**Wall-mounted charging station for electric cars**

**Who and why**
- Drivers at workplaces and shared garages plug in their own cable. Operators bill them by the kWh, often where the site has no network.

**Goals**
- Pass 22 kW: 230/400 V, 50 Hz, three phases, 32 A.
- Only authorised drivers can start a charge. The energy reading and charging state show without opening anything.
- The plug can't be pulled out during a charge, but comes free if the mains fails.
- One person exchanges the electronics in 10 minutes with an ordinary tool, without touching the supply wiring. That takes at most 150 N of hand force, and no finger reaches a live part.

**Limits**
- At most 290 mm high, 215 mm wide, 120 mm off the wall, and 2 kg.
- A locked plug withstands a 250 N pull.
- Outdoors, -30 to +40 °C, IP54, IK10.
- Disconnects at leakage above 30 mA AC or 6 mA DC.

**Must fit**
- Car side: IEC 62196-2 Type 2 socket-outlet, Mode 3 charging.
- Wall: four holes on 125 mm across by 160 mm up, for 4.8 mm screws.
- Supply: five-core cable, sheath 8 to 22 mm, cores up to 16 mm², from above or up the wall from below. A 40 A breaker sits upstream.

**Making**
- 100,000 a year.
- The maker moulds plastics and assembles electronics. Its tools take at most three slides each, and final assembly is by hand.

# The design

**What the brief loads**

The power fixes the current: √3 · 400 V · 32 A = 22 kW. Every piece of the path carries 32 A for hours, inside a closed box, at up to 40 °C. The largest mechanical load is a hand pulling at a locked plug. I size for 300 N, not 250, and allow 100 N for pushing a plug in.

**Three layers, so that the wiring stays put**

The simplest layout is one box with a lid and terminals on the circuit board. It loses on service, since changing the board means undoing five cores. A plug-in cable tail between wiring and board avoids that, but needs a five-pole 32 A connector and room to fold its leads. So I split the product into a backplate that is screwed up and wired, a sealed electronics module that docks into it, and a cover that sheds rain.

Docking straight in would leave screws or latches to hold the module against the plug's pull. Instead the module goes on 8 mm high and slides down. Ten lugs, five a side, pass behind catches. The socket points 45° down, so 300 N splits into 212 N outward and 212 N downward; the closed ends of the catches take the downward part. The pull's line passes below the middle of the lugs, so with the module taken as stiff the lowest ones get about 53 N each. A catch is 4 mm wide and 3.3 mm thick and overhangs by about 6.5 mm: 53 · 6.5 / (4 · 3.3² / 6) = 47 MPa with the load at its tip. PC-ABS yields at about 55 MPa, so the catches need a pull test.

The cover hangs on four hooks at the top, snaps onto two arms at the foot and takes one screw from below. Its edge round the socket bars the module from rising.

**Carrying 32 A across a joint that slides**

Five pins, 5 mm across, stand out of the module's back at 20 mm pitch. They run at 32 / 19.6 = 1.6 A/mm². Each is gripped by a phosphor bronze clip with two leaves 12 mm wide and 0.6 mm thick, which makes 14.4 mm² and 2.2 A/mm². The clips are screwed to sawn brass terminals with a 7 mm bore for the supply cores. The earth terminal sits 1 mm higher, so earth meets first.

The pin clicks past a waist in the clip. Spreading a leaf by 1.3 mm there takes at most 19 N, and wedge angle and friction turn that into about 9 N of push. Ten leaves make 90 N.

A cap covers the terminals. Its slots are 6.4 mm wide and its screw ports 6.6 mm, so a 12 mm finger reaches neither clips nor screws. The cores enter from below through notches 7.5 mm wide, which tongues on the cap limit to 7.9 mm high. The standard finger's tip, rounded to 4 mm, enters these by 4 - √(4² - 3.95²) = 3.4 mm. Behind a plain wall the brass would lie only 1.7 mm deep, so a spout round each notch makes that 4.6 mm, and takes 3 mm from the cores' bend. A foam ring in the cap seals against the module's back. It is squeezed from 3 to 1.8 mm when pressed home, and to 2.0 mm after the lugs' 0.2 mm of play.

**Fitting the switching into the depth**

A rail-mounted contactor is about 60 mm deep, half the allowance before any enclosure. Four single-pole relays, 25.2 mm high, fit between the power board and a control board 28.4 mm in front of it. All four live leads pass one leakage sensor, while earth passes outside it. A current transformer on each phase feeds the meter, whose display sits in the module's right side, behind a smoked window in the cover. A card reader authorises the driver, a light slit shows the state, and a modem reports the charges.

**A socket that drains, and a plug that stays**

A level socket holds rain and makes the cable stick out; one that points straight down hides its keyway from the driver. At 45° it drains and can be seen. A rubber flap closes it.

The contact sleeves differ in length by 2.5 mm a step: 26.5 for earth, 24 for power, 21.5 for the pilots. Earth makes first and the pilots break first.

For the lock, a spring-return solenoid would free the plug by itself when the mains fails, but would draw current through every charge. I take a geared motor with an 18 mm lever. Swinging 18°, it moves a steel bolt 2 · 18 · sin 9° = 5.6 mm, and the gears hold it without power. The price is an energy reserve to withdraw the bolt in a power cut: six 1 F capacitor cells in series on the control board, which make 0.17 F. If the motor draws 0.3 A for a whole second, over three times its rated 0.08 A, they drop from 12 V by 0.3 / 0.17 = 1.8 V. The controller locks the bolt only once they are charged.

The bolt is 4 by 2.5 mm and reaches 5.2 mm into the well. With 300 N at the middle of that reach, it bends at 300 · 2.6 / (4 · 2.5² / 6) = 187 MPa. Annealed 304 yields at about 205 MPa, so this is the tightest of the pieces worked out here.

**Shapes that three slides allow**

At this volume the housings are injection moulded. Cover and backplate are PC-ABS V0 with 2.5 mm walls, in UV-stabilised grades. The module's shells are PC V0, 2.2 mm thick. Socket, terminal block, clamps and lever are glass-filled PA6, for heat and stiffness beside the contacts.

The ten catches would each need a side action. I form their undersides from the wall side instead, through windows that lie outside the wiring room's wall. That leaves the backplate three slides: top entries, roof gutter and screw hole. The front shell's seat for the socket lies at 45°; its screw and dowel holes are square, because the mould's halves shut across them, and only the display's opening needs a slide.

Clips and lock bolt are stamped, pins cold headed, contact sleeves turned. Flap, grommet and plugs are moulded EPDM. Relays, sensors, 12 V supply, capacitor cells, display, readers, modem, gear motor, O-rings, foam cord and screws are bought.

**Heat and water**

I estimate a loss of 15 W with the relay coils at full power and 10 W once they are held, still to be measured. Air enters through ten slots at the foot (10 · 2 · 16 = 320 mm²), rises round the module and leaves through 24 slots in the side pockets (768 mm²). The module's own gasket is squeezed 30%, from 3 to 2.1 mm, and a vent membrane balances its pressure.

**Order of assembly**

The sleeves go into the socket, and the socket and its retainer clamp the front shell's seat between them. The control board follows. The power board is wired while it stands open like a lid, then swings shut, and the rear shell closes the module. Terminals, clips, block and cap go onto the backplate separately. On site, the backplate is screwed up and wired, the module docked, the cover hung and screwed, and the rubber closed over the screw.

**Check against the brief**

The model printed below doesn't yet include the two changes that this list asks for before release: it still has the wiring room open at the top and without foam, and the low entry, foot notch and depth that are too small for a 22 mm cable.

- 22 kW at 32 A: not shown yet. The relays are rated 35 A, only 9% more, and I estimate a rise of 32 K in the module, so 72 °C on the hottest day. The temperature is to be tested. The copper on the power board is the thinnest part of the path, so thermistors sit beside the docking pins and the socket's sleeves to reduce the current. That copper must be sized before release.
- 40 A breaker upstream: what it lets through in a short circuit must be worked out for relays, clips and copper, then tested.
- Authorised start, visible reading and state, reporting: provided by card reader, display, light slit and modem; function to be tested. The meter's accuracy must be tested and approved for billing.
- Plug held during a charge: by the bolt, subject to the pull test below. Release in a power cut: provided by the capacitor cells, which lose 1.8 V by the sum above; to be tested at -30 °C, since the motor's draw in the cold isn't measured yet. It also frees a cable that someone left locked on purpose.
- Exchange in 10 minutes: to be timed. It takes one screw, the cover and an 8 mm lift.
- Push of 150 N: the clips need about 90 N, and foam and lugs add friction; to be tested.
- Finger safety: to be tested with the standard finger. Slots and screw ports hold it off. Thin cores only partly fill their notches, but there the finger's tip stops 4.6 - 3.4 = 1.2 mm short of the brass.
- Size: met with the flap closed, at 256 of 290 mm high, 193 of 215 wide and 106 of 120 deep. The open flap hangs to 53 mm below the foot, 309 mm in all; whether the limit counts that must be asked of the buyer.
- Mass: met, at 1.6 of 2 kg.
- Pull of 250 N: to be tested. By the same sums the bolt reaches 156 MPa and a catch 40 MPa, both below yield, but this leaves out the catch's sharp root, warm plastic and the push of the cap's foam. These, the guide and the four socket screws must be worked out before release.
- -30 to +40 °C and IK10: to be tested.
- IP54: missed. The cover has no gasket and the wiring room is open upward under the roof, so dust can get in there. Bowing of the module's back also eases the cap's seal. Before release the wiring room must be closed above the module, clear of its 8 mm lift, and sealed with foam along its wall. Still to be worked out are a seat for the foam and the fixing of the closing panel, which must leave the top cable clamps within reach. That foam adds to the push when docking and to the load on the catches, so both must be tested with it fitted.
- Leakage limits: open. The sensor is rated at the limits themselves, 30 mA AC and 6 mA DC, so its tolerance must be checked; tripping to be tested.
- Type 2 interface: laid out, with both pilots for Mode 3; gauging and a test of the signals to be done.
- Wall holes: met, 5.5 mm holes on 125 by 160.
- Cores to 16 mm²: met at the terminals, whose 7 mm bore takes the stranded conductor of about 5.1 mm; the run of such thick cores is still to be laid out.
- Supply cable: missed from below above 16 mm, since the low entry passes no more; thicker ones must come from above. The top entries pass 8 to 22 mm, but above about 20 mm the clamp there blocks the module's lift: on 22 mm it stands 29.5 mm off the wall, and the module's back 28 mm. I have laid out the cores only for a 15 mm cable from below. Before release the low entry, the notch at the foot and the depth behind the module must grow to take 22 mm and its clamp, which uses some of the 14 mm of depth still free.
- Three slides a tool: met; the backplate has the most, three.
- 100,000 a year: the processes suit it; not costed.

design.py (build123d, millimetres) builds the pieces and their assembly, and ends with product, the parts list, where each made piece names the folder of its shop programs. Its other words: bodies: what moves as one, the first standing still; joins: how the copies of a body hold; joints: a tree, each at 0 in the pose drawn; holds_by: the pair that keeps a setting, or hand, or load; stops: copies that meet at the end of a range; loops: pins that close a linkage; order: each copy with the way it comes from, and how far; show: about six seconds of the product at work; stands: false if it is held, hung or bolted down; mounted: what a wall, door or bench holds; along: threaded on before the wire is fixed; limbs: a latch, tab or flap that bends as part of its piece; carries: the load of its use; yearly: how many are made in a year; spec: the ratings, loads, sizes and flows of such a product; turn: leaves its place by turning; tools: tool points with their payload; harnesses: wires and cables with their ends, holds and runs, cut to length. Part 1 of 2:

FILE: design.py
from functools import cache
from itertools import pairwise
from math import cos, radians, sin, tan

from build123d import *


# Housing pieces are drawn as they hang: X across, Y up, Z out of the wall.
ON_WALL = Plane((0, 0, 0), x_dir=(0, -1, 0), z_dir=(-1, 0, 0))
WALL, SEAM, DRAFT, RIB_DRAFT, RIB = 2.5, 0.3, 1, 0.6, 1.8
FILLET, RIB_FILLET, FINE_FILLET, SHUT_OFF = 1.2, 0.8, 0.5, 3  # inside corners, and the lean of faces that a mould's halves shut on
BOSS, PILOT, SCREW_HOLE = 6, 2.4, 3.2  # for tapping screws of 2.9

# Cover
HEIGHT, TOP_DEPTH, FACET_LEAN, NOSE_R = 256, 73, 8.5, 12
RIDGE, SWEEP = 113.5, 33.5
VEE_TIP, VEE = -9, 33.5
CHEEK = [(0, 11, 39), (125, -1, 19)]  # X, lean of the lower wall, radius of its blend into the flank
KEEL_Y, KEEL_LEAN, KEEL_R = 1.7, 8, 62
STEP_X, STEP_Z = 52, 5.5
WINDOW = [(23, 52.5, 7), (90.5, 80.5, 8), (90.5, 242.5, 9), (66, 247.5, 5.5)]  # X, Y, corner radius
APERTURE = [(75, 60, 1), (95, 60, 1), (95, 166.5, 1), (75, 160, 5)]  # the meter is read through it
REBATE, REBATE_BACK, LEDGE, GLUE = 1.6, 3.8, 2, 0.1
GATE_TAB, GATE_W, GATE_T = (87.3, 154, 51.8), 9, 1.2  # X, Y, Z of its end
SLIT_Y, SLIT_L, SLIT_W, DOT_Y, DOT_D = 156, 57, 2.2, 193.5, 2.5
EAVE_W, EAVE_T, EAVE_Z, LIP_Y, LIP_Z, GUTTER_W, GUTTER_Y = 116.2, 2, 61.5, 251.6, 68.7, 120, 248
HOOK_XS, HOOK_Z, HOOK_W, HOOK_T, HOOK_RISE = range(-45, 46, 30), 65.3, 8, 3, 2.3
LOCK_SCREW_Y, LOCK_SCREW_Z, SNAP_Z, SNAP_W, BARB = 6.9, 30, 42, 5, 0.7
CABLE_NOTCH = [(9.5, STEP_Z), (8.5, 19)]  # X, Z
STUDS, STUD_D = [(0, 39), (0, 50), (-13.5, 13), (13.5, 13)], 4  # X, Z
SNAPS = [Pos(0, KEEL_Y + SNAP_Z * tan(radians(KEEL_LEAN)) + KEEL_R, SNAP_Z) * Rot(0, 0, angle) * Pos(0, WALL - KEEL_R) for angle in (-9, 9)]
LOCK_SCREW = Pos(0, LOCK_SCREW_Y, LOCK_SCREW_Z) * Rot(90, 0, 0)
FACET = Plane(Pos(0, HEIGHT, TOP_DEPTH) * Rot(-FACET_LEAN, 0, 0))
FLANK, LEFT_FLANK = (Plane(Pos(0, 0, RIDGE) * Rot(0, side * SWEEP, 0)) for side in (1, -1))

# Rubber cover
STRIP, STRIP_RISE = [(STEP_Z, 25, -0.7), (76, 20.5, 9.5)], 5
FLAP_R, FLAP_T, FLAP_BEVEL, FLAP_TOP, DEPTH = 28.5, 2.5, 25, 46.5, 106
TAB, TAB_T, TAB_BLEND = [(22, 96), (8, DEPTH)], 2, 5
FOLD_Y, FOLD_Z, FLAP_OPEN = 8, 58, 125

# Backplate
BACK_HALF, SIDE_LEAN, TOP_LEAN, CORNER_R = 78.5, 20, 15, 16
POCKETS, POCKET_PITCH, POCKET_TOP, POCKET_X, POCKET_Z, FIN, FIN_SLANT, POCKET_R = 7, 23.5, 223.5, 82.3, 37.5, 1.6, 33.5, (1.5, 14)
WALL_HOLES, WALL_HOLES_Y, WALL_HOLE_D = (125, 160), 127, 5.5
CHANNEL_HALF, CHANNEL_Y, ENTRY_D, ENTRY_PITCH, ENTRY_Z = 19, 68, 25, 34, 15.7  # the top entries take cables of 8 to 22, whose cores pass beside the terminal block
CLAMP_YS, CLAMP_Z, CLAMP_T, CLAMP_W, ARCH_R, TOOTH = (87, 230), 15, 3, 10, 11, 0.8
CABLE_D, CABLE_SQUEEZE, SADDLE_Z, SADDLE_VEE = 15, 1.5, 4.5, 20
CABLE_Z = SADDLE_Z + CABLE_D / 2 / cos(radians(SADDLE_VEE))
ARCH_Z = CABLE_Z + CABLE_D / 2 - CABLE_SQUEEZE + TOOTH - ARCH_R - CLAMP_Z
CATCH_YS, CATCH_X, CATCH_W, CATCH_L, CATCH_TOP, LUG_T, LUG_PLAY, DOCK_STROKE = range(66, 199, 33), 74.2, 4, 7, 34.5, 3, 0.2, 8
PADLOCK, PADLOCK_D, EYE_W, EYE_R, TAG, TAG_D, TAG_Z = (63, 228.5), 5, 9, 2, (-38, 69), 25, 22  # the eye takes a padlock 20 wide
ROOM = [(18, 56), (21, 82), (68.5, 92), (68.5, 213), (57, 218), (57, 260)]  # wall of the wiring room
VENT_TOP, VENT_XS, VENT_W, VENT_L, OUTLET_XS = 46, range(24, 45, 5), 2, 16, (84.4, 88)
TOP = Plane(Pos(0, HEIGHT, TOP_DEPTH) * Rot(-90 - TOP_LEAN, 0, 0))
TOP_ENTRIES = [TOP.location * Pos(k * ENTRY_PITCH, (TOP_DEPTH - ENTRY_Z) / cos(radians(TOP_LEAN))) for k in (-1, 0, 1)]
LOW_ENTRY = Pos(0, CHANNEL_Y, 13.1) * Rot(123, 0, 0)  # passes cables to 16 straight; thicker ones come from above

# Terminals for 1.5 to 16 mm2 (IEC 60999) and docking contacts, in the order PE, N, L1, L2, L3
POLE_PITCH, TERMINAL_Y, EARTH_LEAD = 20, 145, 1
POLES = [k * POLE_PITCH for k in range(-2, 3)]
TERMINALS = [(x, TERMINAL_Y + EARTH_LEAD * (x == POLES[0])) for x in POLES]
TERMINAL_W, TERMINAL_L, TERMINAL_H, WIRE_BORE, WIRE_DEPTH, WIRE_Z, GRUB_Y, GRUB_DEPTH = 12, 22, 16, 7, 13, 6, 7, 11.9
GRUB_L, CORE_D, WASHER_T = 12, 3.2, 0.5  # stranded cores take a ferrule
CLIP_T, CLIP_W, CLIP_R, CLIP_BASE, CLIP_LEAF, CLIP_TIP, CLIP_BEND, CLIP_FLARE, CLIP_HOLE, CLIP_HOLE_Y = 0.6, 12, 1.6, 7.6, 16.2, 3.2, 104.5, 40, 4.3, 4.2
PIN_Y, PIN_D, PIN_TIP_Z, COLLAR_D, COLLAR_T, PIN_TAIL, PIN_CORD, ORING_Z = 184, 5, 6, 9, 2, 3.5, 2, 31.2
TERMINAL_Z, BLOCK_Y, CAP_Z, CAP_T, CAP_Y, CAP_RIM = 4, (135, 196), 23, 2.2, (133.5, 201), 2.3
BAY_WALL, BOSS_PLAY, GUIDE_YS, GUIDE_T = 1.4, 0.3, (TERMINAL_Y + 5.5, TERMINAL_Y + TERMINAL_L - 1.5), 2.1
CAP_SEAL, CAP_GROOVE = [(45, 145, 2), (45, 197, 2)], 1.3
CAP_SCREWS = [(x, y) for x in (-30, 30) for y in (137.5, 189)]

MODULE_Z, SHELL, MODULE_GAP = 28, 2.2, 5
MODULE, MODULE_R = [(36, 37), (72, 56), (72, 224)], 9
RIM_Z, TONGUE_Z, TONGUE, GROOVE, RIM_W, GASKET_W, GASKET_H = 34.7, 32.3, 1.7, (1.4, 4.2), 5.8, 2.5, 3
WELLS, WELL_D = [(side * x, y) for x, y in ((42, 54), (59, 64), (60, 140), (60, 212)) for side in (-1, 1)], 6.6
WELL_Z, WELL_GLAND_D, WELL_GLAND_H = 38, 5.3, 0.8  # for O-rings of 3 x 1
BOARD_T, POWER_Z, POWER_HALF, POWER_Y, NOTCH = 1.6, 35, 65, (80, 218.5), 13
POWER_SCREWS = [(side * x, y) for x, y in ((56, 85), (59, PIN_Y)) for side in (-1, 1)]
CONTROL_Z, CONTROL_HALF, CONTROL_Y = 65, 44, (118, 203)
CONTROL_SCREWS = [(x, y) for x in (-38, 38) for y in (124, 196)]
RESERVE = (-21, 140)  # capacitor that withdraws the lock bolt in a power cut
POWER_TOP, CONTROL_TOP, PILOT_DEPTH = POWER_Z + BOARD_T, CONTROL_Z + BOARD_T, 10
RELAY_XS, RELAY_Y, OUTLET_Y, EARTH_OUTLET, LEAD_HOLE, SUPPLY = (-26, -2, 22, 46), 157, 129, (-48, 174), 3.5, (-27, 205)
RELAY_SPAN, SUPPLY_PINS = 27.6, [(19.15, -1.5), (19.15, 9.25), (-19.35, 9.25), (-19.35, 1.25)]
RING, RING_D, RING_BORE, RING_T = (3, 98), 28, 13.5, 10
DISPLAY_Y, DISPLAY_Z, DISPLAY_L, DISPLAY_W = 97, 47, 49, 12.5
DISPLAY = Pos(MODULE[1][0] - TONGUE, DISPLAY_Y, TONGUE_Z) * Rot(0, 90 - DRAFT, 0) * Pos(TONGUE_Z - DISPLAY_Z, 0, -SHELL)
READER, MODEM = (FACET.offset(-MODULE_GAP - SHELL).location * Pos(0, y) for y in (-150, -43.5))
BACK_READER = Pos(*TAG, MODULE_Z + SHELL) * Rot(0, 180, 0)  # reads the backplate's tag
BACK_RIB_YS, BACK_RIB_T, BACK_RIB_Z = (123, 138, 150, 162), 1.6, 34.5  # keep the back flat on the cap's seal, between the board's rows of leads
BREATHER, BREATHER_D, MEMBRANE_D, MEMBRANE_T = (38, 69), 4, 10, 0.3  # balances the sealed module's pressure
SPRUE_PAD, SPRUE_D = (0, 97.5, 92), 3.5
PROBE_D, PROBE_L, SOCKET_PROBES = 3, 10, [(-12, -7), (12, -7)]  # a thermistor between each pair of live contacts
PIN_PROBES = [Pos(x, PIN_Y - 6, POWER_TOP + PROBE_D / 2) * Rot(0, 90, 0) for x in (-10, 30)]  # their leads pass below the pins

# Wiring: the control board's headers and their pins, the sockets of the units, and the forks that hold the leads
LINK = (-58, 107)
HEADERS = {"link": (-22, 122.5), "tag": (-6, 122.5), "lock": (4, 122.5), "pilot": (14, 123.5), "reader": (24, 122.5),
           "socket heat": (39.5, 135), "display": (39.5, 147), "pin heat": (39.5, 164), "modem": (39.5, 182)}
LINK_NETS = ["+12V", "GND", "RELAY1", "RELAY2", "HEAT", "TRIP", "TEST", "SCK", "MOSI", "MISO", "CS", "ARM", "WELD", "PULSE"]
I2C = ["+3V3", "GND", "SDA", "SCL"]
PINS = {"link": LINK_NETS, "lock": ["MOTOR1", "MOTOR2", "LOCKED", "GND"], "pilot": ["CP", "PP"], "reader": I2C, "display": [*I2C, "PULSE"],
        "modem": ["+3V3", "GND", "LTE_TX", "LTE_RX"], "tag": ["+3V3", "GND", "TAG_SDA", "TAG_SCL"],
        "socket heat": 2 * ["SOCKET_HEAT", "GND"] + 2 * [None], "pin heat": 2 * ["PIN_HEAT", "GND"] + 3 * [None]}  # empty ways key the probes' plugs
GH_PITCH, GH_H, GH_L, GH_DEPTH = 1.25, 4.3, 4.1, 3  # JST GH side-entry header
READER_PORT, MODEM_PORT, DISPLAY_PORT = (Pos(x, y, -t - GH_H / 2) * Rot(0, 0, turn) * Rot(-90, 0, 0) for x, y, t, turn in ((6, 0, 3, -90), (18, 0, 4, -90), (0, -4, 4, 0)))
FORK_T, FORK_H, PRONG, PRONG_TIP, NIB = 1.5, 3, 1.4, 1, 0.2
SHELL_FORKS = {"tag fork": (Pos(-20, 101, 80) * Rot(0, 0, -60), 2.5), "loop fork": (Pos(-41, 86, 72) * Rot(0, 0, -45), 2.5),  # place, seat
               "probe fork": (Pos(49, 122, 67), 2.5), "display fork": (Pos(57, 122, 60), 2.7), "modem fork": (Pos(49, 198, 67), 2.9)}
RETAINER_FORKS = {"left fork": (-26, 3, 2.2), "right fork": (26, 3, 2.2), "branch fork": (17, 30, 2.5), "pilot fork": (0, 30, 2.6)}  # X, Y, seat

# Socket: IEC 62196-2 Type 2 female, its Z out of the mouth
SOCKET = Plane(Pos(0, 32, 84.5) * Rot(45, 0, 0))
WELL_BORE, WELL_FLAT, WELL_DEPTH, WELL_WALL, TUBE_TOP = 51.8, 18.9, 35.5, 1.8, 8
POWER_CONTACTS = [(-16, 0), (16, 0), (8, -13.9), (-8, -13.9)]  # N, L1, L2, L3, looking into the socket-outlet; PE is in the middle
SIGNAL_CONTACTS = [(-8, 11.2), (8, 11.2)]  # CP, PP
SLEEVE_L, STAGGER = 24, 2.5  # earth makes first and breaks last; the pilots make last and break first
POWER_SLEEVE = dict(tube=13.8, pin=6, length=SLEEVE_L, body=9, fingers=8, bore=5.8, tail=6, seal=5, barrel=5.4, crimp=3.6, crimp_l=8, slit=1)
EARTH_SLEEVE = dict(POWER_SLEEVE, length=SLEEVE_L + STAGGER)
SIGNAL_SLEEVE = dict(tube=9.3, pin=3, length=SLEEVE_L - STAGGER, body=5.5, fingers=5, bore=2.8, tail=3.7, seal=3, barrel=2, crimp=0.8, crimp_l=4, slit=1.5)
FINGER_L, SLIT_DEPTH, SLEEVE_FLOOR, LEAD_IN, TAIL_L = 14, 15, 6, 0.4, 14
BAND, RECESS, RECESS_END, SIGNAL_WINDOW = 1.3, 0.2, 6.5, (6.5, 19)
FLANGE, FLANGE_R = [(14, -30), (35.5, -23), (35.5, 31), (26, 40)], 4
SOCKET_SCREWS, DOWELS, DOWEL_D = [(x, y) for x in (-29, 29) for y in (-18, 23)], [(-29, 2.5), (29, 2.5)], 4
SEAT_SQUARES = ((SOCKET_SCREWS, SCREW_HOLE), (DOWELS, DOWEL_D + 0.1))  # square holes, which the mould's halves form between them
PAD_T, PAD_SQUEEZED, RETAINER_T, RETAINER_FOOT, OPENING_D = 1.5, 1, 2.7, 24.5, 44
FLANGE_BACK = -WELL_DEPTH - WALL
SEAT = FLANGE_BACK - PAD_SQUEEZED
RETAINER_BACK = SEAT - SHELL - RETAINER_T

# Plug lock
LEVER_L, LEVER_SWING, LEVER_Z, HUB_L, HUB_FIT, MOTOR_Y, MOTOR_SCREW_PITCH, SHAFT_D, SHAFT_L, SHAFT_GLAND_H = 18, 9, -22.7, 12.5, 12, 31.5, 9, 3, 25, 1.7
BOLT_T, BOLT_W, BOLT_L, BOLT_HEAD, BOLT_SLOT, BOLT_Z = 2.5, 4, 15, (12, 9.5), (4.4, 3.2), -25.5
MOTOR, MOTOR_L = (-LEVER_L, MOTOR_Y), 26
MOTOR_SCREWS = [(-LEVER_L + side * MOTOR_SCREW_PITCH / 2, MOTOR_Y) for side in (-1, 1)]
BOLT_STROKE = 2 * LEVER_L * sin(radians(LEVER_SWING))
BOLT_Y = MOTOR_Y + BOLT_STROKE / 2
GUIDE_TOP = BOLT_Y - BOLT_STROKE - BOLT_HEAD[1] / 2

CUT, ON_BASE, UNDER_BASE = Mode.SUBTRACT, (Align.CENTER, Align.CENTER, Align.MIN), (Align.CENTER, Align.CENTER, Align.MAX)


def slope(angle):
    return tan(radians(angle))


def both_sides(half):
    return [*half, *((-x, *rest) for x, *rest in reversed(half))]


def post(d, z0, z1, mode=Mode.ADD, draft=RIB_DRAFT):
    """A round boss or cored hole, d across at z0, that narrows toward z1."""
    h = abs(z1 - z0)
    add(Solid.make_cone(d / 2, d / 2 - h * slope(draft), h, Plane((0, 0, z0), x_dir=(1, 0, 0), z_dir=(0, 0, z1 - z0))), mode=mode)


def rib(w, h, z0, z1, mode=Mode.ADD, draft=RIB_DRAFT):
    """A rib or cored slot, w by h at z0, that narrows toward z1."""
    foot = Face.make_rect(w, h, Plane((0, 0, z0), x_dir=(1, 0, 0), z_dir=(0, 0, z1 - z0)))
    add(Solid.extrude_taper(foot, (0, 0, z1 - z0), draft), mode=mode)


def inside_corners(edges):
    return edges.filter_by(Edge.is_interior)


@cache
def shield(inset):
    """All that lies behind the cover's face: facet, nose, flanks, cheeks and keel."""
    with BuildPart() as body:
        for x, lean, blend in CHEEK:
            front = RIDGE - x * slope(SWEEP) - inset / cos(radians(SWEEP))
            low = VEE_TIP + x * slope(VEE) + inset / cos(radians(VEE))
            with BuildSketch(Plane.YZ.offset(x)) as cheek:
                Polygon((low - 10 * slope(lean), -10), (300, -10), (300, front), (low + front * slope(lean), front), align=None)
                fillet(cheek.vertices().group_by(Axis.Y)[-1].sort_by(Axis.X)[0], blend - 1.2 * inset)
        loft(ruled=True)
        mirror(about=Plane.YZ)
        with BuildPart(mode=Mode.INTERSECT) as profile:
            Box(300, 700, 300)
            split(bisect_by=FACET.offset(-inset), keep=Keep.BOTTOM)
            split(bisect_by=SOCKET.offset(-inset), keep=Keep.BOTTOM)
            fillet(profile.edges().filter_by(Axis.X).sort_by(Axis.Z)[-1], NOSE_R - inset)
        with BuildSketch(Pos(0, KEEL_Y) * Rot(-KEEL_LEAN, 0, 0)):
            Rectangle(56, 40)
            with Locations((0, KEEL_R)):
                Circle(KEEL_R - inset, mode=CUT)
        extrude(amount=90, both=True, mode=CUT)
    return body.part


@cache
def tub(inset):
    """All that lies within the backplate's floor, flaring sides and top."""
    with BuildPart() as body:
        with BuildSketch(Plane.XZ.offset(30)):
            Polygon(*both_sides([(BACK_HALF - inset / cos(radians(SIDE_LEAN)) + z * slope(SIDE_LEAN), z) for z in (inset, 130)]), align=None)
        extrude(amount=-330)
        split(bisect_by=TOP.offset(-inset), keep=Keep.BOTTOM)
        fillet(body.faces().sort_by(Axis.Y)[-1].edges().filter_by(Axis.X, reverse=True), CORNER_R - inset)
    return body.part


def rounded(corners, grow=0):
    with BuildSketch() as outline:
        Polygon(*[c[:2] for c in corners], align=None)
        for x, y, r in corners:
            fillet(outline.vertices().sort_by_distance((x, y))[0], r)
        if grow:
            offset(amount=grow)
    return outline.sketch


def layer(outline, plane, outer, inner):
    """An outline, seen from the front, between two depths under a slanted face."""
    with BuildPart() as body:
        extrude(outline, amount=130, dir=(0, 0, 1))
        split(bisect_by=plane.offset(-outer), keep=Keep.BOTTOM)
        split(bisect_by=plane.offset(-inner), keep=Keep.TOP)
    return body.part


def slit(grow):
    with BuildSketch() as outline:
        with Locations((0, SLIT_Y)):
            SlotOverall(SLIT_L + 2 * grow, SLIT_W + 2 * grow, rotation=90)
    return outline.sketch


def type2(grow):
    """The outline of the IEC 62196-2 well."""
    with BuildSketch() as outline:
        Circle(WELL_BORE / 2 + grow)
        split(bisect_by=Plane.XZ.offset(-WELL_FLAT - grow))
    return outline.sketch


def mouth():
    """The room that the socket's rim takes as the cover swings over it; its edge bars the module from rising."""
    with BuildPart() as body:
        extrude(Pos(0, 0.1, 2) * (SOCKET * type2(WELL_WALL + SEAM)), amount=22, dir=(0, -0.05, -1))
        extrude(SOCKET.offset(1) * type2(WELL_WALL + SEAM - 0.1), amount=-6)
    return body.part


def keel_holes():
    with BuildPart() as body:
        with Locations(*[Pos(x, 15, z) * Rot(90, 0, 0) for x, z in STUDS]):
            Cylinder(STUD_D / 2, 40, align=ON_BASE)
        with Locations(LOCK_SCREW):
            Cylinder(SCREW_HOLE / 2, 8)
            Cylinder(BOSS / 2, 30, align=ON_BASE)
        with Locations(*[place.position + (0, 0, 1.7) for place in SNAPS]):
            Box(SNAP_W + 1, 10, 4)
    return body.part


def hook_eyes():
    with BuildPart() as body:
        with Locations(*[(x, LIP_Y + EAVE_T / 2, HOOK_Z) for x in HOOK_XS]):
            Box(HOOK_W + SEAM, EAVE_T + 1, HOOK_T - 0.1)
    return body.part


def wall_gap():
    """The air gap to the wall, and the notch for a cable from below."""
    with BuildPart() as body:
        with BuildSketch(Plane.XZ.offset(10)):
            Polygon(*both_sides([(STEP_X + 3, -STEP_Z), (STEP_X - 3, STEP_Z), *CABLE_NOTCH]), align=None)
        extrude(amount=-60)
    return body.part


def make_cover():
    with BuildPart() as cover:
        add(shield(0))
        add(shield(WALL), mode=CUT)
        add(tub(0), mode=Mode.INTERSECT)
        add(mouth(), mode=CUT)
        add(wall_gap(), mode=CUT)
        add(layer(rounded(WINDOW, LEDGE), FLANK, 1, REBATE_BACK))
        add(layer(rounded(WINDOW), FLANK, -1, REBATE), mode=CUT)
        add(layer(rounded(WINDOW, -LEDGE) & rounded(APERTURE), FLANK, 0, 5), mode=CUT)
        add(layer(slit(0), FACET, -1, 4), mode=CUT)
        add(layer(slit(FINE_FILLET), FACET, WALL - FINE_FILLET, 4), mode=CUT)  # clears the diffuser's fillet
        with Locations((0, DOT_Y, TOP_DEPTH + (HEIGHT - DOT_Y) * slope(FACET_LEAN))):
            post(DOT_D, 0.5, -0.9, CUT, draft=5)
        with Locations((0, LIP_Y + EAVE_T / 2)):  # the eave laps over the backplate's lip and hangs on its hooks
            rib(EAVE_W, EAVE_T, TOP_DEPTH - 1, EAVE_Z)
        add(hook_eyes(), mode=CUT)
        add(keel_holes(), mode=CUT)
    return cover.part


def make_side_window():
    with BuildPart() as pane:
        add(layer(rounded(WINDOW, -0.2), FLANK, 0, REBATE - GLUE))
        with BuildPart():  # the gate's tab stands free at the edge of the cover's aperture
            with Locations(GATE_TAB):
                rib(GATE_T + 0.1, GATE_W, 4, 0)
            split(bisect_by=FLANK.offset(-REBATE / 2), keep=Keep.BOTTOM)
    return pane.part


def make_diffuser():
    with BuildPart() as diffuser:
        add(layer(slit(-GLUE), FACET, 0, WALL + 0.5))
        add(layer(slit(3), FACET, WALL, WALL + 1.1))
        fillet(inside_corners(diffuser.edges()), FINE_FILLET)
    return diffuser.part


def trough(inset):
    """The outside of the rubber strip under the keel."""
    with BuildPart() as body:
        for z, half, low in STRIP:
            with BuildSketch(Plane.XY.offset(z + inset)):
                x, y = half - inset, low + STRIP_RISE + inset
                with BuildLine():
                    ThreePointArc((-x, y), (0, low + inset), (x, y))
                    Polyline((x, y), (x, y + 6), (-x, y + 6), (-x, y))
                make_face()
        loft(ruled=True)
        split(bisect_by=SOCKET.offset(FLAP_T - inset), keep=Keep.BOTTOM)
    return body.part


def fold_groove():
    with BuildPart() as body:
        with Locations((0, FOLD_Y, FOLD_Z)):
            Box(22, 4, 6, align=(Align.CENTER, Align.MAX, Align.CENTER))
        fillet(body.edges().filter_by(Axis.X), 1)
    return body.part


def make_rubber_cover():
    with BuildPart() as rubber:
        add(trough(0))
        add(shield(0), mode=CUT)
        with BuildSketch(SOCKET):
            Circle(FLAP_R)
        extrude(amount=FLAP_T, taper=FLAP_BEVEL)
        split(bisect_by=Plane.XZ.offset(-FLAP_TOP))
        with BuildPart():
            with BuildSketch(Plane.XZ.offset(-FLAP_TOP)) as tab:
                Polygon(*both_sides(TAB), align=None)
                fillet(tab.vertices().group_by(Axis.Y)[-1], 5)
            extrude(amount=TAB_T)
            split(bisect_by=SOCKET)
        fillet(rubber.edges().filter_by(Axis.X).filter_by_position(Axis.Y, FLAP_TOP - TAB_T - 0.1, FLAP_TOP - TAB_T + 0.1).sort_by(SortBy.LENGTH)[-1], TAB_BLEND)
        extrude(SOCKET * type2(0.7), amount=-3.5, taper=7)  # lip that grips in the socket's well
        extrude(SOCKET * type2(-1.3), amount=-3.5, mode=CUT)
        add([fold_groove(), wall_gap()], mode=CUT)
        for x, z in STUDS:
            y = KEEL_Y + z * slope(KEEL_LEAN) + x * x / (2 * KEEL_R)
            grip = WALL + 0.3 + 3 * abs(x) / KEEL_R
            with Locations(Pos(x, y, z) * Rot(-90, 0, 0) * Pos(0, 0, grip)):
                Cylinder(STUD_D / 2, grip + 1.2, align=UNDER_BASE)
                post(STUD_D + 1.2, 0, 2.5, draft=25)
        with Locations(LOCK_SCREW):
            Cylinder(BOSS / 2, 5, mode=CUT)
    return rubber.part


def pocket(low, high, grow, low_r):
    """One slanting pocket of the right side, or the wall that lies round several."""
    rise, reach = slope(FIN_SLANT), 20
    with BuildPart() as body:
        with BuildSketch(Plane.XY.offset(1)):
            Polygon((POCKET_X, low), (POCKET_X + reach, low + reach * rise), (POCKET_X + reach, high + reach * rise), (POCKET_X, high), align=None)
            if grow:
                offset(amount=grow, kind=Kind.INTERSECTION)
        extrude(amount=POCKET_Z + grow - 1, taper=RIB_DRAFT)
        for end, r in ((0, low_r), (-1, POCKET_R[0])):
            fillet(body.faces().sort_by(Axis.Z)[-1].edges().filter_by(Axis.Y, reverse=True).sort_by(Axis.Y)[end], r + grow)
        if not grow:
            fillet(body.faces().sort_by(Axis.X)[0].edges().sort_by(Axis.Z)[1:], FINE_FILLET)
    return body.part


def pocket_walls(grow):
    with BuildPart() as body:
        add(pocket(POCKET_TOP - POCKETS * POCKET_PITCH + FIN, POCKET_TOP, grow, POCKET_R[1]))
        mirror(about=Plane.YZ)
    return body.part


def channel(grow):
    """The cable channel and the air inlet, both open to the wall."""
    with BuildPart() as body:
        half = CHANNEL_HALF - WALL + grow
        with BuildSketch(Plane.XZ.offset(20)) as section:
            Polygon(*both_sides([(half + 0.5, -1), (half - 0.5, MODULE_Z - WALL + grow)]), align=None)
            if not grow:
                fillet(section.vertices().group_by(Axis.Y)[-1], FILLET)
        extrude(amount=-130)
        split(bisect_by=Plane(LOW_ENTRY).offset(-grow))
        rib(2 * (STEP_X - 3 + grow), 2 * (VENT_TOP + grow), -1, STEP_Z + grow, draft=3)
    return body.part


def gutter(grow):
    """The roof runs nearly level up to its lip, and drains toward the wall."""
    with BuildPart() as body:
        with Locations((0, GUTTER_Y + 10)):
            rib(GUTTER_W + 2 * grow, 20 + 2 * grow, 30, 80, draft=2)
    return body.part


def ledge_window(w, h, z, r=0, over=0):
    """The room under a ledge, w by h at z, that is cored from the wall side; the mould's halves shut on its sides."""
    grow = (z + 1) * slope(SHUT_OFF)
    with BuildPart() as body:
        with BuildSketch(Plane.XY.offset(-1)) as foot:
            Rectangle(w + 2 * grow, h + 2 * grow)
            if r:
                fillet(foot.vertices(), r + grow)
        extrude(amount=z + 1 + over, taper=SHUT_OFF)
    return body.part


def catch_windows(over=0):
    """Under the catches and the padlock eye; each ends at the rib that its ledge stands on."""
    with BuildPart() as body:
        with BuildPart(mode=Mode.PRIVATE) as catch:
            add(ledge_window(CATCH_W + 0.2, CATCH_L + 0.5, MODULE_Z + LUG_T + LUG_PLAY, over=over))
            split(bisect_by=Plane(Pos(0, -CATCH_L / 2 - 0.6) * Rot(-90 - RIB_DRAFT, 0, 0)))
        with Locations(*[(side * CATCH_X, y + CATCH_L / 2) for side in (-1, 1) for y in CATCH_YS]):
            add(catch.part)
        with BuildPart(mode=Mode.PRIVATE) as eye:
            add(Pos(-EYE_R, 0) * ledge_window(EYE_W + 2 * EYE_R + 0.4, EYE_W + 0.4, MODULE_Z - WALL, EYE_R))
            split(bisect_by=Plane(Pos(-EYE_W / 2 - 0.5, 0) * Rot(0, 90 + RIB_DRAFT, 0)))
        with Locations(PADLOCK):
            add(eye.part)
    return body.part


def barb_windows():
    return [place * Pos(0, -1.7, -SNAP_Z) * ledge_window(SNAP_W + 0.4, 6, SNAP_Z + 0.8) for place in SNAPS]


def make_backplate():
    with BuildPart() as plate:
        add(tub(0))
        with BuildPart(mode=CUT) as hollow:
            add(tub(WALL))
            fillet(hollow.faces().sort_by(Axis.Z)[0].edges().sort_by(Axis.Y)[1:], FILLET)
            add([pocket_walls(WALL), channel(WALL), gutter(WALL)], mode=CUT)
        with BuildPart():  # the module's back shuts the wiring room; vents and windows lie outside its wall
            room = [(x, y, 2) for x, y in both_sides(ROOM)]
            extrude(Pos(0, 0, MODULE_Z - LUG_PLAY) * rounded(room, 0.65), amount=WALL - MODULE_Z, taper=-RIB_DRAFT)
            extrude(Pos(0, 0, MODULE_Z - LUG_PLAY) * rounded(room, -0.65), amount=WALL - MODULE_Z, taper=RIB_DRAFT, mode=CUT)
            add(tub(1), mode=Mode.INTERSECT)
        right = [pocket(POCKET_TOP - (k + 1) * POCKET_PITCH + FIN, POCKET_TOP - k * POCKET_PITCH, 0, POCKET_R[k == POCKETS - 1]) for k in range(POCKETS)]
        add(right + [one.mirror(Plane.YZ) for one in right], mode=CUT)
        add([channel(0), gutter(0)], mode=CUT)
        with Locations(Pos(0, GUTTER_Y, LIP_Z + 2) * Rot(-90, 0, 0)):  # upright lip against rain, and hooks for the cover
            rib(GUTTER_W, 4.1, 0, LIP_Y - GUTTER_Y)
        with Locations(*[Pos(x, GUTTER_Y, HOOK_Z) * Rot(-90, 0, 0) for x in HOOK_XS]):
            rib(HOOK_W, HOOK_T, 0, LIP_Y + HOOK_RISE - GUTTER_Y, draft=5)
        add(shield(WALL + SEAM), mode=Mode.INTERSECT)

        # Screw boss and snap arms for the cover's foot
        with BuildPart():
            with Locations((0, LOCK_SCREW_Y + 4)):
                rib(BOSS, 16, MODULE_Z - 1, LOCK_SCREW_Z + BOSS / 2, draft=3)
            add(shield(WALL), mode=Mode.INTERSECT)
        with Locations(LOCK_SCREW):
            post(PILOT, 0, -10.5, CUT)
        root = MODULE_Z - WALL - SNAP_Z
        with BuildPart(mode=Mode.PRIVATE) as arm:
            with BuildSketch(Plane.YZ):
                Polygon((1.2, root), (3.4, root), (2.6, 4), (1.2, 4), (-BARB, 1.1), (-BARB, BARB - 0.2), (1, -1.2), align=None)
            extrude(amount=SNAP_W, both=True)
            rib(SNAP_W, 10, root, 5, Mode.INTERSECT)
        add(barb_windows(), mode=CUT)
        with Locations(*SNAPS):
            add(arm.part)

        # Catches for the module's lugs, padlock eye and stand for the tag
        with BuildPart(mode=Mode.PRIVATE) as catch:
            rib(CATCH_W, CATCH_L + 1, MODULE_Z + LUG_T + LUG_PLAY, CATCH_TOP)
            chamfer(catch.edges().sort_by(Axis.Y)[-1], 1)
        with BuildPart():
            with Locations(*[(CATCH_X, y - 1.3) for y in CATCH_YS]):
                with Locations((0.7, 0)):
                    rib(12.6, 3, WALL, CATCH_TOP)
                with Locations((-CATCH_W / 2 - 3, 0)):
                    rib(6, 4, CATCH_TOP, MODULE_Z, CUT)
                with Locations((0, (CATCH_L + 1) / 2)):
                    add(catch.part)
            add(tub(1), mode=Mode.INTERSECT)
            mirror(about=Plane.YZ)
        rib_roots = plate.edges().filter_by(Axis.Z, tolerance=2).filter_by(lambda edge: abs(abs(edge.center().X) - POCKET_X + WALL) < 0.5)
        lip_and_pocket_roofs = plate.edges().filter_by(lambda edge: edge.length > 100 and edge.center().Z > POCKET_Z)
        fillet(inside_corners(rib_roots + lip_and_pocket_roofs), FILLET)
        with BuildPart(mode=Mode.PRIVATE) as eye:
            rib(EYE_W + 1.6, EYE_W, MODULE_Z - WALL, MODULE_Z)
            fillet(eye.edges().group_by(Axis.Z)[1].group_by(Axis.X)[-1], EYE_R)
        with Locations(PADLOCK):
            with Locations((-0.8, 0)):
                add(eye.part)
            with Locations((-5.2, 0)):
                rib(RIB, EYE_W + 3.5, WALL, MODULE_Z - WALL)
            Cylinder(PADLOCK_D / 2, 60, mode=CUT)
        add(catch_windows(), mode=CUT)
        with Locations(TAG):
            post(TAG_D - 3, WALL, TAG_Z)
            post(TAG_D - 6.2, TAG_Z, WALL, CUT)

        # Screw bosses, toothed cable saddles, wall holes and cable entries
        clamp_screws = [(side * ENTRY_PITCH / 2, y) for side in (-1, 1) for y in CLAMP_YS] + [(side * 1.5 * ENTRY_PITCH, CLAMP_YS[1]) for side in (-1, 1)]
        for places, top in ((CAP_SCREWS, CAP_Z), (clamp_screws, CLAMP_Z)):
            with Locations(*places):
                post(BOSS + 0.3, WALL, top)
                post(PILOT, top, WALL / 2, CUT)
        with BuildPart(mode=Mode.PRIVATE) as saddle:
            with BuildSketch(Plane.XZ):
                Polygon((0, SADDLE_Z), *both_sides([(12, SADDLE_Z + 12 * slope(SADDLE_VEE)), (12, 0)]), align=None)
            extrude(amount=CLAMP_W / 2, both=True)
            with BuildPart(mode=Mode.INTERSECT), GridLocations(0, CLAMP_W / 2, 1, 2):
                rib(22, 1.6, WALL, 10, draft=3)
        with Locations(*[(0, y) for y in CLAMP_YS], *[(side * ENTRY_PITCH, CLAMP_YS[1]) for side in (-1, 1)]):
            add(saddle.part)
        with Locations((0, WALL_HOLES_Y)), GridLocations(*WALL_HOLES, 2, 2):
            post(12, WALL, WALL + 1)
            Cylinder(WALL_HOLE_D / 2, 10, mode=CUT)
        with Locations(LOW_ENTRY, *TOP_ENTRIES):
            post(ENTRY_D + 2, 0.5, -WALL - 0.5, CUT, draft=TOP_LEAN + 2)

        # Air enters at the foot, rises round the module and leaves toward the wall through the pockets' ends
        with Locations(*both_sides([(x, x * slope(VEE) + 7) for x in VENT_XS])):
            rib(VENT_W, VENT_L, STEP_Z - 1, STEP_Z + WALL + 1, CUT, draft=3)
        middles = [POCKET_TOP - (k + 0.5) * POCKET_PITCH + FIN / 2 for k in range(POCKETS - 1)]
        with Locations(*both_sides([(x, y + (x - POCKET_X) * slope(FIN_SLANT), POCKET_Z - 0.5) for x in OUTLET_XS for y in middles])):
            Box(VENT_W, VENT_L, WALL + 1, align=ON_BASE, mode=CUT)
    return plate.part


def make_blanking_plug():
    neck, lip = ENTRY_D / 2, 1.5
    with BuildPart() as plug:
        with BuildSketch(Plane.XZ):
            Polygon((0, 0), (neck - 1.2, 0), (neck - 1.6, -WALL - lip), (neck + 0.2, -WALL - lip), (neck + 1.2, -WALL - 0.5), (neck + 1.2, -WALL),
                    (neck + 0.4, -WALL), (neck + 1.1, 0), (neck + 2, 0), (neck + 2, lip), (0, lip), align=None)
        revolve()
    return plug.part


def make_grommet():
    """Drawn with its skin trimmed 1 under the cable."""
    with BuildPart() as grommet:
        add(make_blanking_plug())
        Hole(CABLE_D / 2 - 0.5)
    return grommet.part


def make_cable_clamp():
    """Its tooth bites between the saddle's two. The screws give 7 of travel: arch up for cables of 15 to 22, arch down for 8 to 15."""
    with BuildPart() as clamp:
        with BuildSketch():
            SlotCenterToCenter(ENTRY_PITCH, CLAMP_W)
        extrude(amount=CLAMP_T, taper=DRAFT)
        with BuildSketch(Plane.XY.offset(ARCH_Z)):
            Polygon(*both_sides([(CLAMP_W / 2 - 0.2, ARCH_R - 1), (CLAMP_W / 2 - 0.6, ARCH_R + CLAMP_T)]), rotation=90, align=None)
        revolve(axis=Axis((0, 0, ARCH_Z), (0, 1, 0)))
        with BuildSketch(Plane.XY.offset(ARCH_Z)):
            Polygon(*both_sides([(CLAMP_W, 0), (CLAMP_W, ARCH_R), (0.9, ARCH_R), (0.3, ARCH_R - TOOTH)]), rotation=90, align=None)
        revolve(axis=Axis((0, 0, ARCH_Z), (0, 1, 0)), mode=CUT)
        split(bisect_by=Plane.XY)
        with GridLocations(ENTRY_PITCH, 0, 2, 1):
            Hole(SCREW_HOLE / 2)
    return clamp.part


def drilled(d, depth):
    """A blind hole down from z = 0 that ends in the drill's point."""
    Cylinder(d / 2, depth, align=UNDER_BASE, mode=CUT)
    add(Solid.make_cone(d / 2, 0, 0.3 * d, Plane((0, 0, -depth), z_dir=(0, 0, -1))), mode=CUT)


def make_terminal():
    with BuildPart() as terminal:
        Box(TERMINAL_W, TERMINAL_L, TERMINAL_H, align=(Align.CENTER, Align.MIN, Align.MIN))
        with Locations(Pos(0, 0, WIRE_Z) * Rot(90, 0, 0)):
            drilled(WIRE_BORE, WIRE_DEPTH)
            Hole(4 / 2)  # M4
        with Locations((0, GRUB_Y, TERMINAL_H)):
            drilled(5, GRUB_DEPTH)
            Hole(6 / 2, TERMINAL_H - WIRE_Z)  # M6
    return terminal.part


def make_docking_clip():
    """Two leaves with a waist that the pin clicks past; drawn free, so that each presses on the pin. Fitted with contact grease."""
    with BuildPart() as clip:
        with BuildSketch(Plane.XZ.offset(CLIP_W - CLIP_HOLE_Y)):
            with BuildLine():
                base = Line((0, CLIP_T / 2), (CLIP_BASE / 2, CLIP_T / 2))
                heel = JernArc(base @ 1, base % 1, CLIP_R + CLIP_T / 2, CLIP_BEND)
                leaf = PolarLine(heel @ 1, CLIP_LEAF, CLIP_BEND)
                waist = JernArc(leaf @ 1, leaf % 1, CLIP_R + CLIP_T / 2, -CLIP_FLARE)
                PolarLine(waist @ 1, CLIP_TIP, CLIP_BEND - CLIP_FLARE)
            trace(line_width=CLIP_T)
        extrude(amount=CLIP_W, dir=(0, 1, 0))
        mirror(about=Plane.YZ)
        Hole(CLIP_HOLE / 2, 2 * CLIP_T)
    return clip.part


def bay(x, low, high):
    with BuildPart() as body:
        with Locations((x, (low + high) / 2)):
            rib(POLE_PITCH - BAY_WALL, high - low, CAP_Z, TERMINAL_Z)
        fillet(body.edges().sort_by(Axis.Z)[:-4], RIB_FILLET)
    return body.part


def make_terminal_block():
    """The terminals' heat-resistant carrier: it sits over the backplate's four bosses, under the cap."""
    with BuildPart() as block:
        with Locations((0, sum(BLOCK_Y) / 2)):
            rib(len(POLES) * POLE_PITCH + RIB, BLOCK_Y[1] - BLOCK_Y[0] + RIB, WALL, CAP_Z)
        fillet(block.edges().group_by(Axis.Z)[1].group_by(Axis.Y)[-1], RIB_FILLET + BAY_WALL)
        for x, y in TERMINALS:
            cross_walls = [(BLOCK_Y[0] - 5, 0), (y - 1, BAY_WALL), *((guide, GUIDE_T) for guide in GUIDE_YS), (BLOCK_Y[1], BAY_WALL)]
            add([bay(x, y0 + t0 / 2, y1 - t1 / 2) for (y0, t0), (y1, t1) in pairwise(cross_walls)], mode=CUT)
        with Locations(*TERMINALS):
            with Locations((0, -2.95)):  # spouts round the wire notches keep a finger's tip off the brass
                rib(WIRE_BORE + 0.7 + 2 * BAY_WALL, 3.7, TERMINAL_Z - 0.5, CAP_Z)
                rib(WIRE_BORE + 0.7, 8, CAP_Z, TERMINAL_Z + 1, CUT)
            with Locations((0, TERMINAL_L / 2 + 0.5)):
                rib(TERMINAL_W + 0.6, TERMINAL_L + 1.6, CAP_Z, TERMINAL_Z, CUT)
            with Locations((0, TERMINAL_L + 1)):
                rib(TERMINAL_W, RIB, TERMINAL_Z, TERMINAL_Z + 1.5)
        with BuildSketch(Plane.XY.offset(CAP_Z)):  # two holes beside the clips place it; the far bosses stand in open slots
            hole = BOSS + 0.7 + 2 * BOSS_PLAY
            with Locations(*CAP_SCREWS[1::2]):
                Circle(hole / 2)
            with Locations(*CAP_SCREWS[::2]), Locations((0, -BOSS / 2)):
                SlotCenterToCenter(BOSS, hole + BOSS_PLAY, rotation=90)
        extrude(amount=WALL - CAP_Z, taper=RIB_DRAFT, mode=CUT)
    return block.part


def cap_ring(grow):
    with BuildSketch() as ring:
        add(rounded(both_sides(CAP_SEAL), GASKET_W + grow))
        add(rounded(both_sides(CAP_SEAL), -grow), mode=CUT)
    return ring.sketch


def make_terminal_cap():
    with BuildPart() as cap:
        with BuildSketch():
            with Locations((0, sum(CAP_Y) / 2)):
                RectangleRounded(len(POLES) * POLE_PITCH + 2.2, CAP_Y[1] - CAP_Y[0], 2)
        extrude(amount=CAP_T)
        extrude(Pos(0, 0, CAP_T) * cap_ring(1.2), amount=CAP_RIM)
        extrude(Pos(0, 0, CAP_T + CAP_RIM) * cap_ring(0), amount=-CAP_GROOVE, mode=CUT)
        with Locations(*TERMINALS):
            with Locations((0, -4)):  # tongues shut the wire notches above the cores, at the spouts' mouths
                rib(WIRE_BORE + 0.2, 1.5, 0, TERMINAL_Z + WIRE_Z + WIRE_BORE / 2 - 0.6 - CAP_Z)
            with Locations((0, 2), (0, TERMINAL_L - 5)):  # ribs hold the terminals down
                rib(TERMINAL_W - 2, 1.5, 0, TERMINAL_Z + TERMINAL_H - CAP_Z)
        with BuildSketch(Plane.XY.offset(CAP_T)) as ports:
            with Locations(*[(x, y + GRUB_Y) for x, y in TERMINALS]):
                Circle(3.3)
            with Locations(*[(x, PIN_Y + DOCK_STROKE / 2) for x in POLES]):
                SlotCenterToCenter(DOCK_STROKE, PIN_D + 1.4, rotation=90)
        extrude(amount=-CAP_T, mode=CUT)
        for port in ports.sketch.faces():  # collars keep a finger off screws and clips
            extrude(Face(port.outer_wire().offset_2d(1.4)), amount=CAP_RIM, dir=(0, 0, 1), taper=DRAFT)
            extrude(port, amount=CAP_RIM, taper=-DRAFT, mode=CUT)
        with Locations(*CAP_SCREWS):
            Hole(SCREW_HOLE / 2)
    return cap.part


def make_cap_seal():
    """Seals screw ports and pin slots against the module's back, which squeezes it by 40% when seated and about 30% at the end of its lugs' play."""
    with BuildPart() as seal:
        extrude(cap_ring(0), amount=GASKET_H)
    return seal.part


def module_outline(inset, z=0):
    return Pos(0, 0, z) * rounded([(x, y, MODULE_R) for x, y in both_sides(MODULE)], -inset)

def make_rear_shell():
    floor, seat_top = MODULE_Z + SHELL, POWER_Z - COLLAR_T - 0.2
    with BuildPart() as shell:
        extrude(module_outline(0, MODULE_Z), amount=RIM_Z - MODULE_Z, taper=RIB_DRAFT)
        extrude(module_outline(GROOVE[0], RIM_Z), amount=floor - RIM_Z, taper=RIB_DRAFT, mode=CUT)
        extrude(module_outline(GROOVE[1], floor), amount=RIM_Z - floor, taper=RIB_DRAFT)
        extrude(module_outline(RIM_W, RIM_Z), amount=floor - RIM_Z, taper=RIB_DRAFT, mode=CUT)
        with Locations(*[(0, y) for y in BACK_RIB_YS]):
            rib(2 * MODULE[1][0] - GROOVE[1] - RIM_W, BACK_RIB_T, floor, BACK_RIB_Z)
        with BuildPart(mode=Mode.PRIVATE) as lug:  # its ramp finds the catch and draws the module onto the cap's seal
            rib(CATCH_W + 2, CATCH_L + 1, MODULE_Z, MODULE_Z + LUG_T)
            top = lug.faces().sort_by(Axis.Z)[-1]
            chamfer(top.edges().sort_by(Axis.Y)[0], 2.8, 1.2, reference=top)
        with Locations(*[(side * CATCH_X, y + CATCH_L / 2 + 0.5) for side in (-1, 1) for y in CATCH_YS]):
            add(lug.part)
        with Locations(PADLOCK):
            with Locations((0, -1)):
                rib(10, 11, MODULE_Z, floor)
            Hole(PADLOCK_D / 2, 40)
        with Locations(*WELLS):
            post(WELL_GLAND_D + 2.5, floor, WELL_Z)
            post(WELL_GLAND_D, WELL_Z, WELL_Z - WELL_GLAND_H, CUT)
            post(PILOT, WELL_Z, floor - 0.5, CUT)
        with Locations(*[(x, PIN_Y) for x in POLES]):  # O-ring glands round the pins
            post(COLLAR_D + 2, floor, seat_top)
            post(PIN_D + 1.56 * PIN_CORD, seat_top, floor, CUT)
            post(PIN_D + 0.6, floor, MODULE_Z, CUT)
        with Locations(BREATHER):
            post(MEMBRANE_D + 0.6, floor, floor - MEMBRANE_T, CUT)
            post(BREATHER_D, floor, MODULE_Z, CUT)
    return shell.part


def make_module_gasket():
    middle = TONGUE + SHELL / 2
    with BuildPart() as gasket:
        extrude(module_outline(middle - GASKET_W / 2), amount=GASKET_H)
        extrude(module_outline(middle + GASKET_W / 2), amount=GASKET_H, mode=CUT)
    return gasket.part


def dome(inset):
    """The front shell's body, which follows the cover and is cut square to the socket."""
    with BuildPart() as body:
        extrude(module_outline(TONGUE + inset, TONGUE_Z), amount=75, taper=DRAFT)
        for face in (FACET, FLANK, LEFT_FLANK):
            split(bisect_by=face.offset(-MODULE_GAP - inset), keep=Keep.BOTTOM)
        split(bisect_by=SOCKET.offset(SEAT - inset), keep=Keep.BOTTOM)
        fillet(list({edge for face in body.faces() if face.normal_at().Z > 0.5 for edge in face.edges()}), SHELL + 1 - inset)
    return body.part


def seat_holes():
    """Openings in the slanted seat for the sleeves and the lock shaft, cored along Z."""
    middle = SOCKET.offset(SEAT - SHELL / 2)
    with BuildPart() as body:
        for place, w, h in (((0, 0), OPENING_D, 33), (MOTOR, 15, 5.5)):
            reach = h / 2 + 3
            with BuildSketch(Pos(middle.from_local_coords(place)) * Pos(0, 0, -reach)):
                RectangleRounded(w + 0.3, h + 0.3, min(w, h) / 2 - 0.5)
            extrude(amount=2 * reach, taper=DRAFT)
    return body.part


def fork(d, height):
    """A wire fork whose seat lies along Y, so far under its root; the sleeved lead is pressed in past two nibs."""
    tip = -d / 2 - PRONG_TIP
    with BuildPart() as body:
        rib(d + 2 * PRONG, FORK_T, tip, height, draft=-RIB_DRAFT)
        with BuildSketch(Plane.XZ):
            Circle(d / 2)
            Polygon(*both_sides([(d / 2 + NIB, tip), (d / 2 - NIB, -d / 2), (d / 2 - NIB, 0)]), align=None)
        extrude(amount=FORK_T, both=True, mode=CUT)
    return body.part


def make_front_shell():
    with BuildPart() as shell:
        add(dome(0))
        with BuildPart(mode=CUT):
            add(dome(SHELL))
            with Locations(*WELLS):
                post(WELL_D + 3.4, WELL_Z, 90, CUT, draft=-RIB_DRAFT)
            for places, z in ((CONTROL_SCREWS, CONTROL_TOP), (POWER_SCREWS, POWER_TOP)):
                with Locations(*places):
                    post(BOSS, z, 90, CUT, draft=-RIB_DRAFT)
            add([place * fork(d, 12) for place, d in SHELL_FORKS.values()], mode=CUT)
        with BuildPart(mode=CUT):
            with Locations(*CONTROL_SCREWS):
                post(PILOT, CONTROL_TOP, 90)
            add(dome(SHELL - 0.7), mode=Mode.INTERSECT)
        with Locations(*POWER_SCREWS):  # cored from both ends, with a web between
            post(PILOT, POWER_TOP, POWER_TOP + PILOT_DEPTH, CUT)
            post(BOSS - 2.5, POWER_TOP + PILOT_DEPTH + SHELL, 90, CUT, draft=-RIB_DRAFT)
        with Locations(*WELLS):
            post(WELL_D, WELL_Z + SHELL, 90, CUT, draft=-RIB_DRAFT)
            Hole(SCREW_HOLE / 2, 50)
        with Locations(SPRUE_PAD):
            post(SPRUE_D + 1, -1.5, 0)
        add(seat_holes(), mode=CUT)
        for places, w in SEAT_SQUARES:
            with Locations(SOCKET.offset(SEAT)), Locations(*places):
                Box(w, w, SHELL, align=UNDER_BASE, mode=CUT)
        add(layer(slit(0.5), FACET, MODULE_GAP - 1, MODULE_GAP + 4), mode=CUT)
        with BuildSketch(DISPLAY):
            RectangleRounded(DISPLAY_W + 0.3, DISPLAY_L + 0.3, 1.5)
        extrude(amount=SHELL + 0.5, both=True, mode=CUT)
    return shell.part


def make_light_guide():
    with BuildPart() as guide:
        with BuildSketch(mode=Mode.PRIVATE) as keyhole:
            add(slit(3.5))
            with Locations((0, DOT_Y)):
                Circle(9)
        add(layer(keyhole.sketch, FACET, MODULE_GAP - 1.2, MODULE_GAP))
        with BuildPart():
            extrude(Pos(0, 0, 90) * slit(0.25), amount=CONTROL_TOP + 2.5 - 90, taper=RIB_DRAFT)
            split(bisect_by=FACET.offset(0.5 - MODULE_GAP), keep=Keep.BOTTOM)
    return guide.part


def pin_profile():
    r, tip = PIN_D / 2, PIN_TIP_Z - POWER_Z
    return [(0, tip), (r - 0.6, tip), (r, tip + 0.6), (r, -COLLAR_T), (COLLAR_D / 2, -COLLAR_T), (COLLAR_D / 2, 0), (r, 0), (r, PIN_TAIL), (0, PIN_TAIL)]


def make_docking_pin():
    with BuildPart() as pin:
        with BuildSketch(Plane.XZ):
            Polygon(*pin_profile(), align=None)
        revolve()
    return pin.part


def make_power_board():
    with BuildPart() as board:
        with BuildSketch():
            Polygon(*both_sides([(POWER_HALF, y) for y in POWER_Y]), align=None)
            with Locations(*[(x + 4 * x / abs(x), y + 2 * (y > PIN_Y)) for x, y in WELLS if y > POWER_Y[0]]):
                RectangleRounded(NOTCH + 8, NOTCH + 4, 3, mode=CUT)
            with Locations(*POWER_SCREWS):
                Circle(SCREW_HOLE / 2, mode=CUT)
            with Locations(*[(x, PIN_Y) for x in POLES]):
                Circle(PIN_D / 2 + 0.1, mode=CUT)
            with Locations(EARTH_OUTLET, *[(x, OUTLET_Y) for x in RELAY_XS]):
                Circle(LEAD_HOLE / 2, mode=CUT)
            with Locations(*[(x, RELAY_Y) for x in RELAY_XS]), GridLocations(0, RELAY_SPAN, 1, 2):
                Circle(1.8 / 2, mode=CUT)
            with Locations(SUPPLY), Locations(*SUPPLY_PINS):
                Circle(1.5 / 2, mode=CUT)
        extrude(amount=BOARD_T)
    return board.part


def make_control_board():
    with BuildPart() as board:
        with BuildSketch():
            Polygon(*both_sides([(CONTROL_HALF, y) for y in CONTROL_Y]), align=None)
            with Locations(*CONTROL_SCREWS):
                Circle(SCREW_HOLE / 2, mode=CUT)
        extrude(amount=BOARD_T)
    return board.part


def flange(z):
    return Pos(0, 0, z) * rounded([(x, y, FLANGE_R) for x, y in both_sides(FLANGE)])


CONTACTS = (([(0, 0)], EARTH_SLEEVE), (POWER_CONTACTS, POWER_SLEEVE), (SIGNAL_CONTACTS, SIGNAL_SLEEVE))


def guide_slots():
    """The lock bolt's way into the well, and a pocket that cores its guide out."""
    upward = (Align.CENTER, Align.MIN, Align.CENTER)
    with BuildPart() as body:
        with Locations((0, WELL_FLAT - 0.5, BOLT_Z + BOLT_T / 2)):
            Box(BOLT_W + SEAM, 40, BOLT_T + SEAM, align=upward)
        with Locations((0, GUIDE_TOP - 2.8, BOLT_Z - 6)):
            Box(BOLT_W + SEAM, 40, 7, align=upward)
    return body.part


def make_socket():
    with BuildPart() as socket:
        extrude(flange(FLANGE_BACK), amount=WALL)
        extrude(Pos(0, 0, -WELL_DEPTH) * type2(WELL_WALL + 0.35), amount=WELL_DEPTH, taper=RIB_DRAFT)
        with Locations((0, GUIDE_TOP - 2.3)):  # guide of the lock bolt
            rib(BOLT_W + 4, 4.9, -WELL_DEPTH, BOLT_Z + BOLT_T + 2.5)
        extrude(type2(0.25), amount=-WELL_DEPTH, taper=RIB_DRAFT, mode=CUT)
        for places, sleeve in CONTACTS:
            with Locations(*places):
                post(sleeve["tube"] + 0.3, -WELL_DEPTH, -TUBE_TOP)
                post(sleeve["body"] + 0.6, FLANGE_BACK, FLANGE_BACK + sleeve["length"] + 0.2, CUT)
                fillet(socket.edges(Select.LAST).group_by(Axis.Z)[-1], FINE_FILLET)
                Hole(sleeve["pin"] / 2 + 0.3, 20)
        with Locations(*SOCKET_SCREWS):
            post(BOSS + 0.5, -WELL_DEPTH, FLANGE_BACK + 10.5)
            post(BOSS, FLANGE_BACK, SEAT)  # stops the gasket's squeeze
            post(PILOT, SEAT, FLANGE_BACK + 9, CUT)
        with Locations(*DOWELS):
            post(DOWEL_D, FLANGE_BACK, SEAT - SHELL + 0.2)
        with Locations(Pos(MOTOR) * Rot(0, 0, LEVER_SWING) * Pos(7.5, 4)):  # stop of the open lever
            rib(5.5, 3.2, -WELL_DEPTH, LEVER_Z + 1.5)
        fillet(inside_corners(socket.edges().filter_by_position(Axis.Z, -WELL_DEPTH - 0.1, 0.1 - WELL_DEPTH)), RIB_FILLET)  # the plug's face stops 2 above these
        add(guide_slots(), mode=CUT)
        with Locations(MOTOR):
            Hole(SHAFT_D / 2 + 0.1, 50)
            post(SHAFT_D + 1.6, FLANGE_BACK, FLANGE_BACK + SHAFT_GLAND_H, CUT)
    return socket.part


def socket_gasket_holes():
    return [(MOTOR, SHAFT_D), *((place, BOSS) for place in SOCKET_SCREWS), *((place, DOWEL_D) for place in DOWELS),
            *((place, sleeve["seal"]) for places, sleeve in CONTACTS for place in places)]


def make_socket_gasket():
    with BuildPart() as gasket:
        extrude(flange(0), amount=PAD_T)
        for place, d in socket_gasket_holes():
            with Locations(place):
                Hole(d / 2)
    return gasket.part
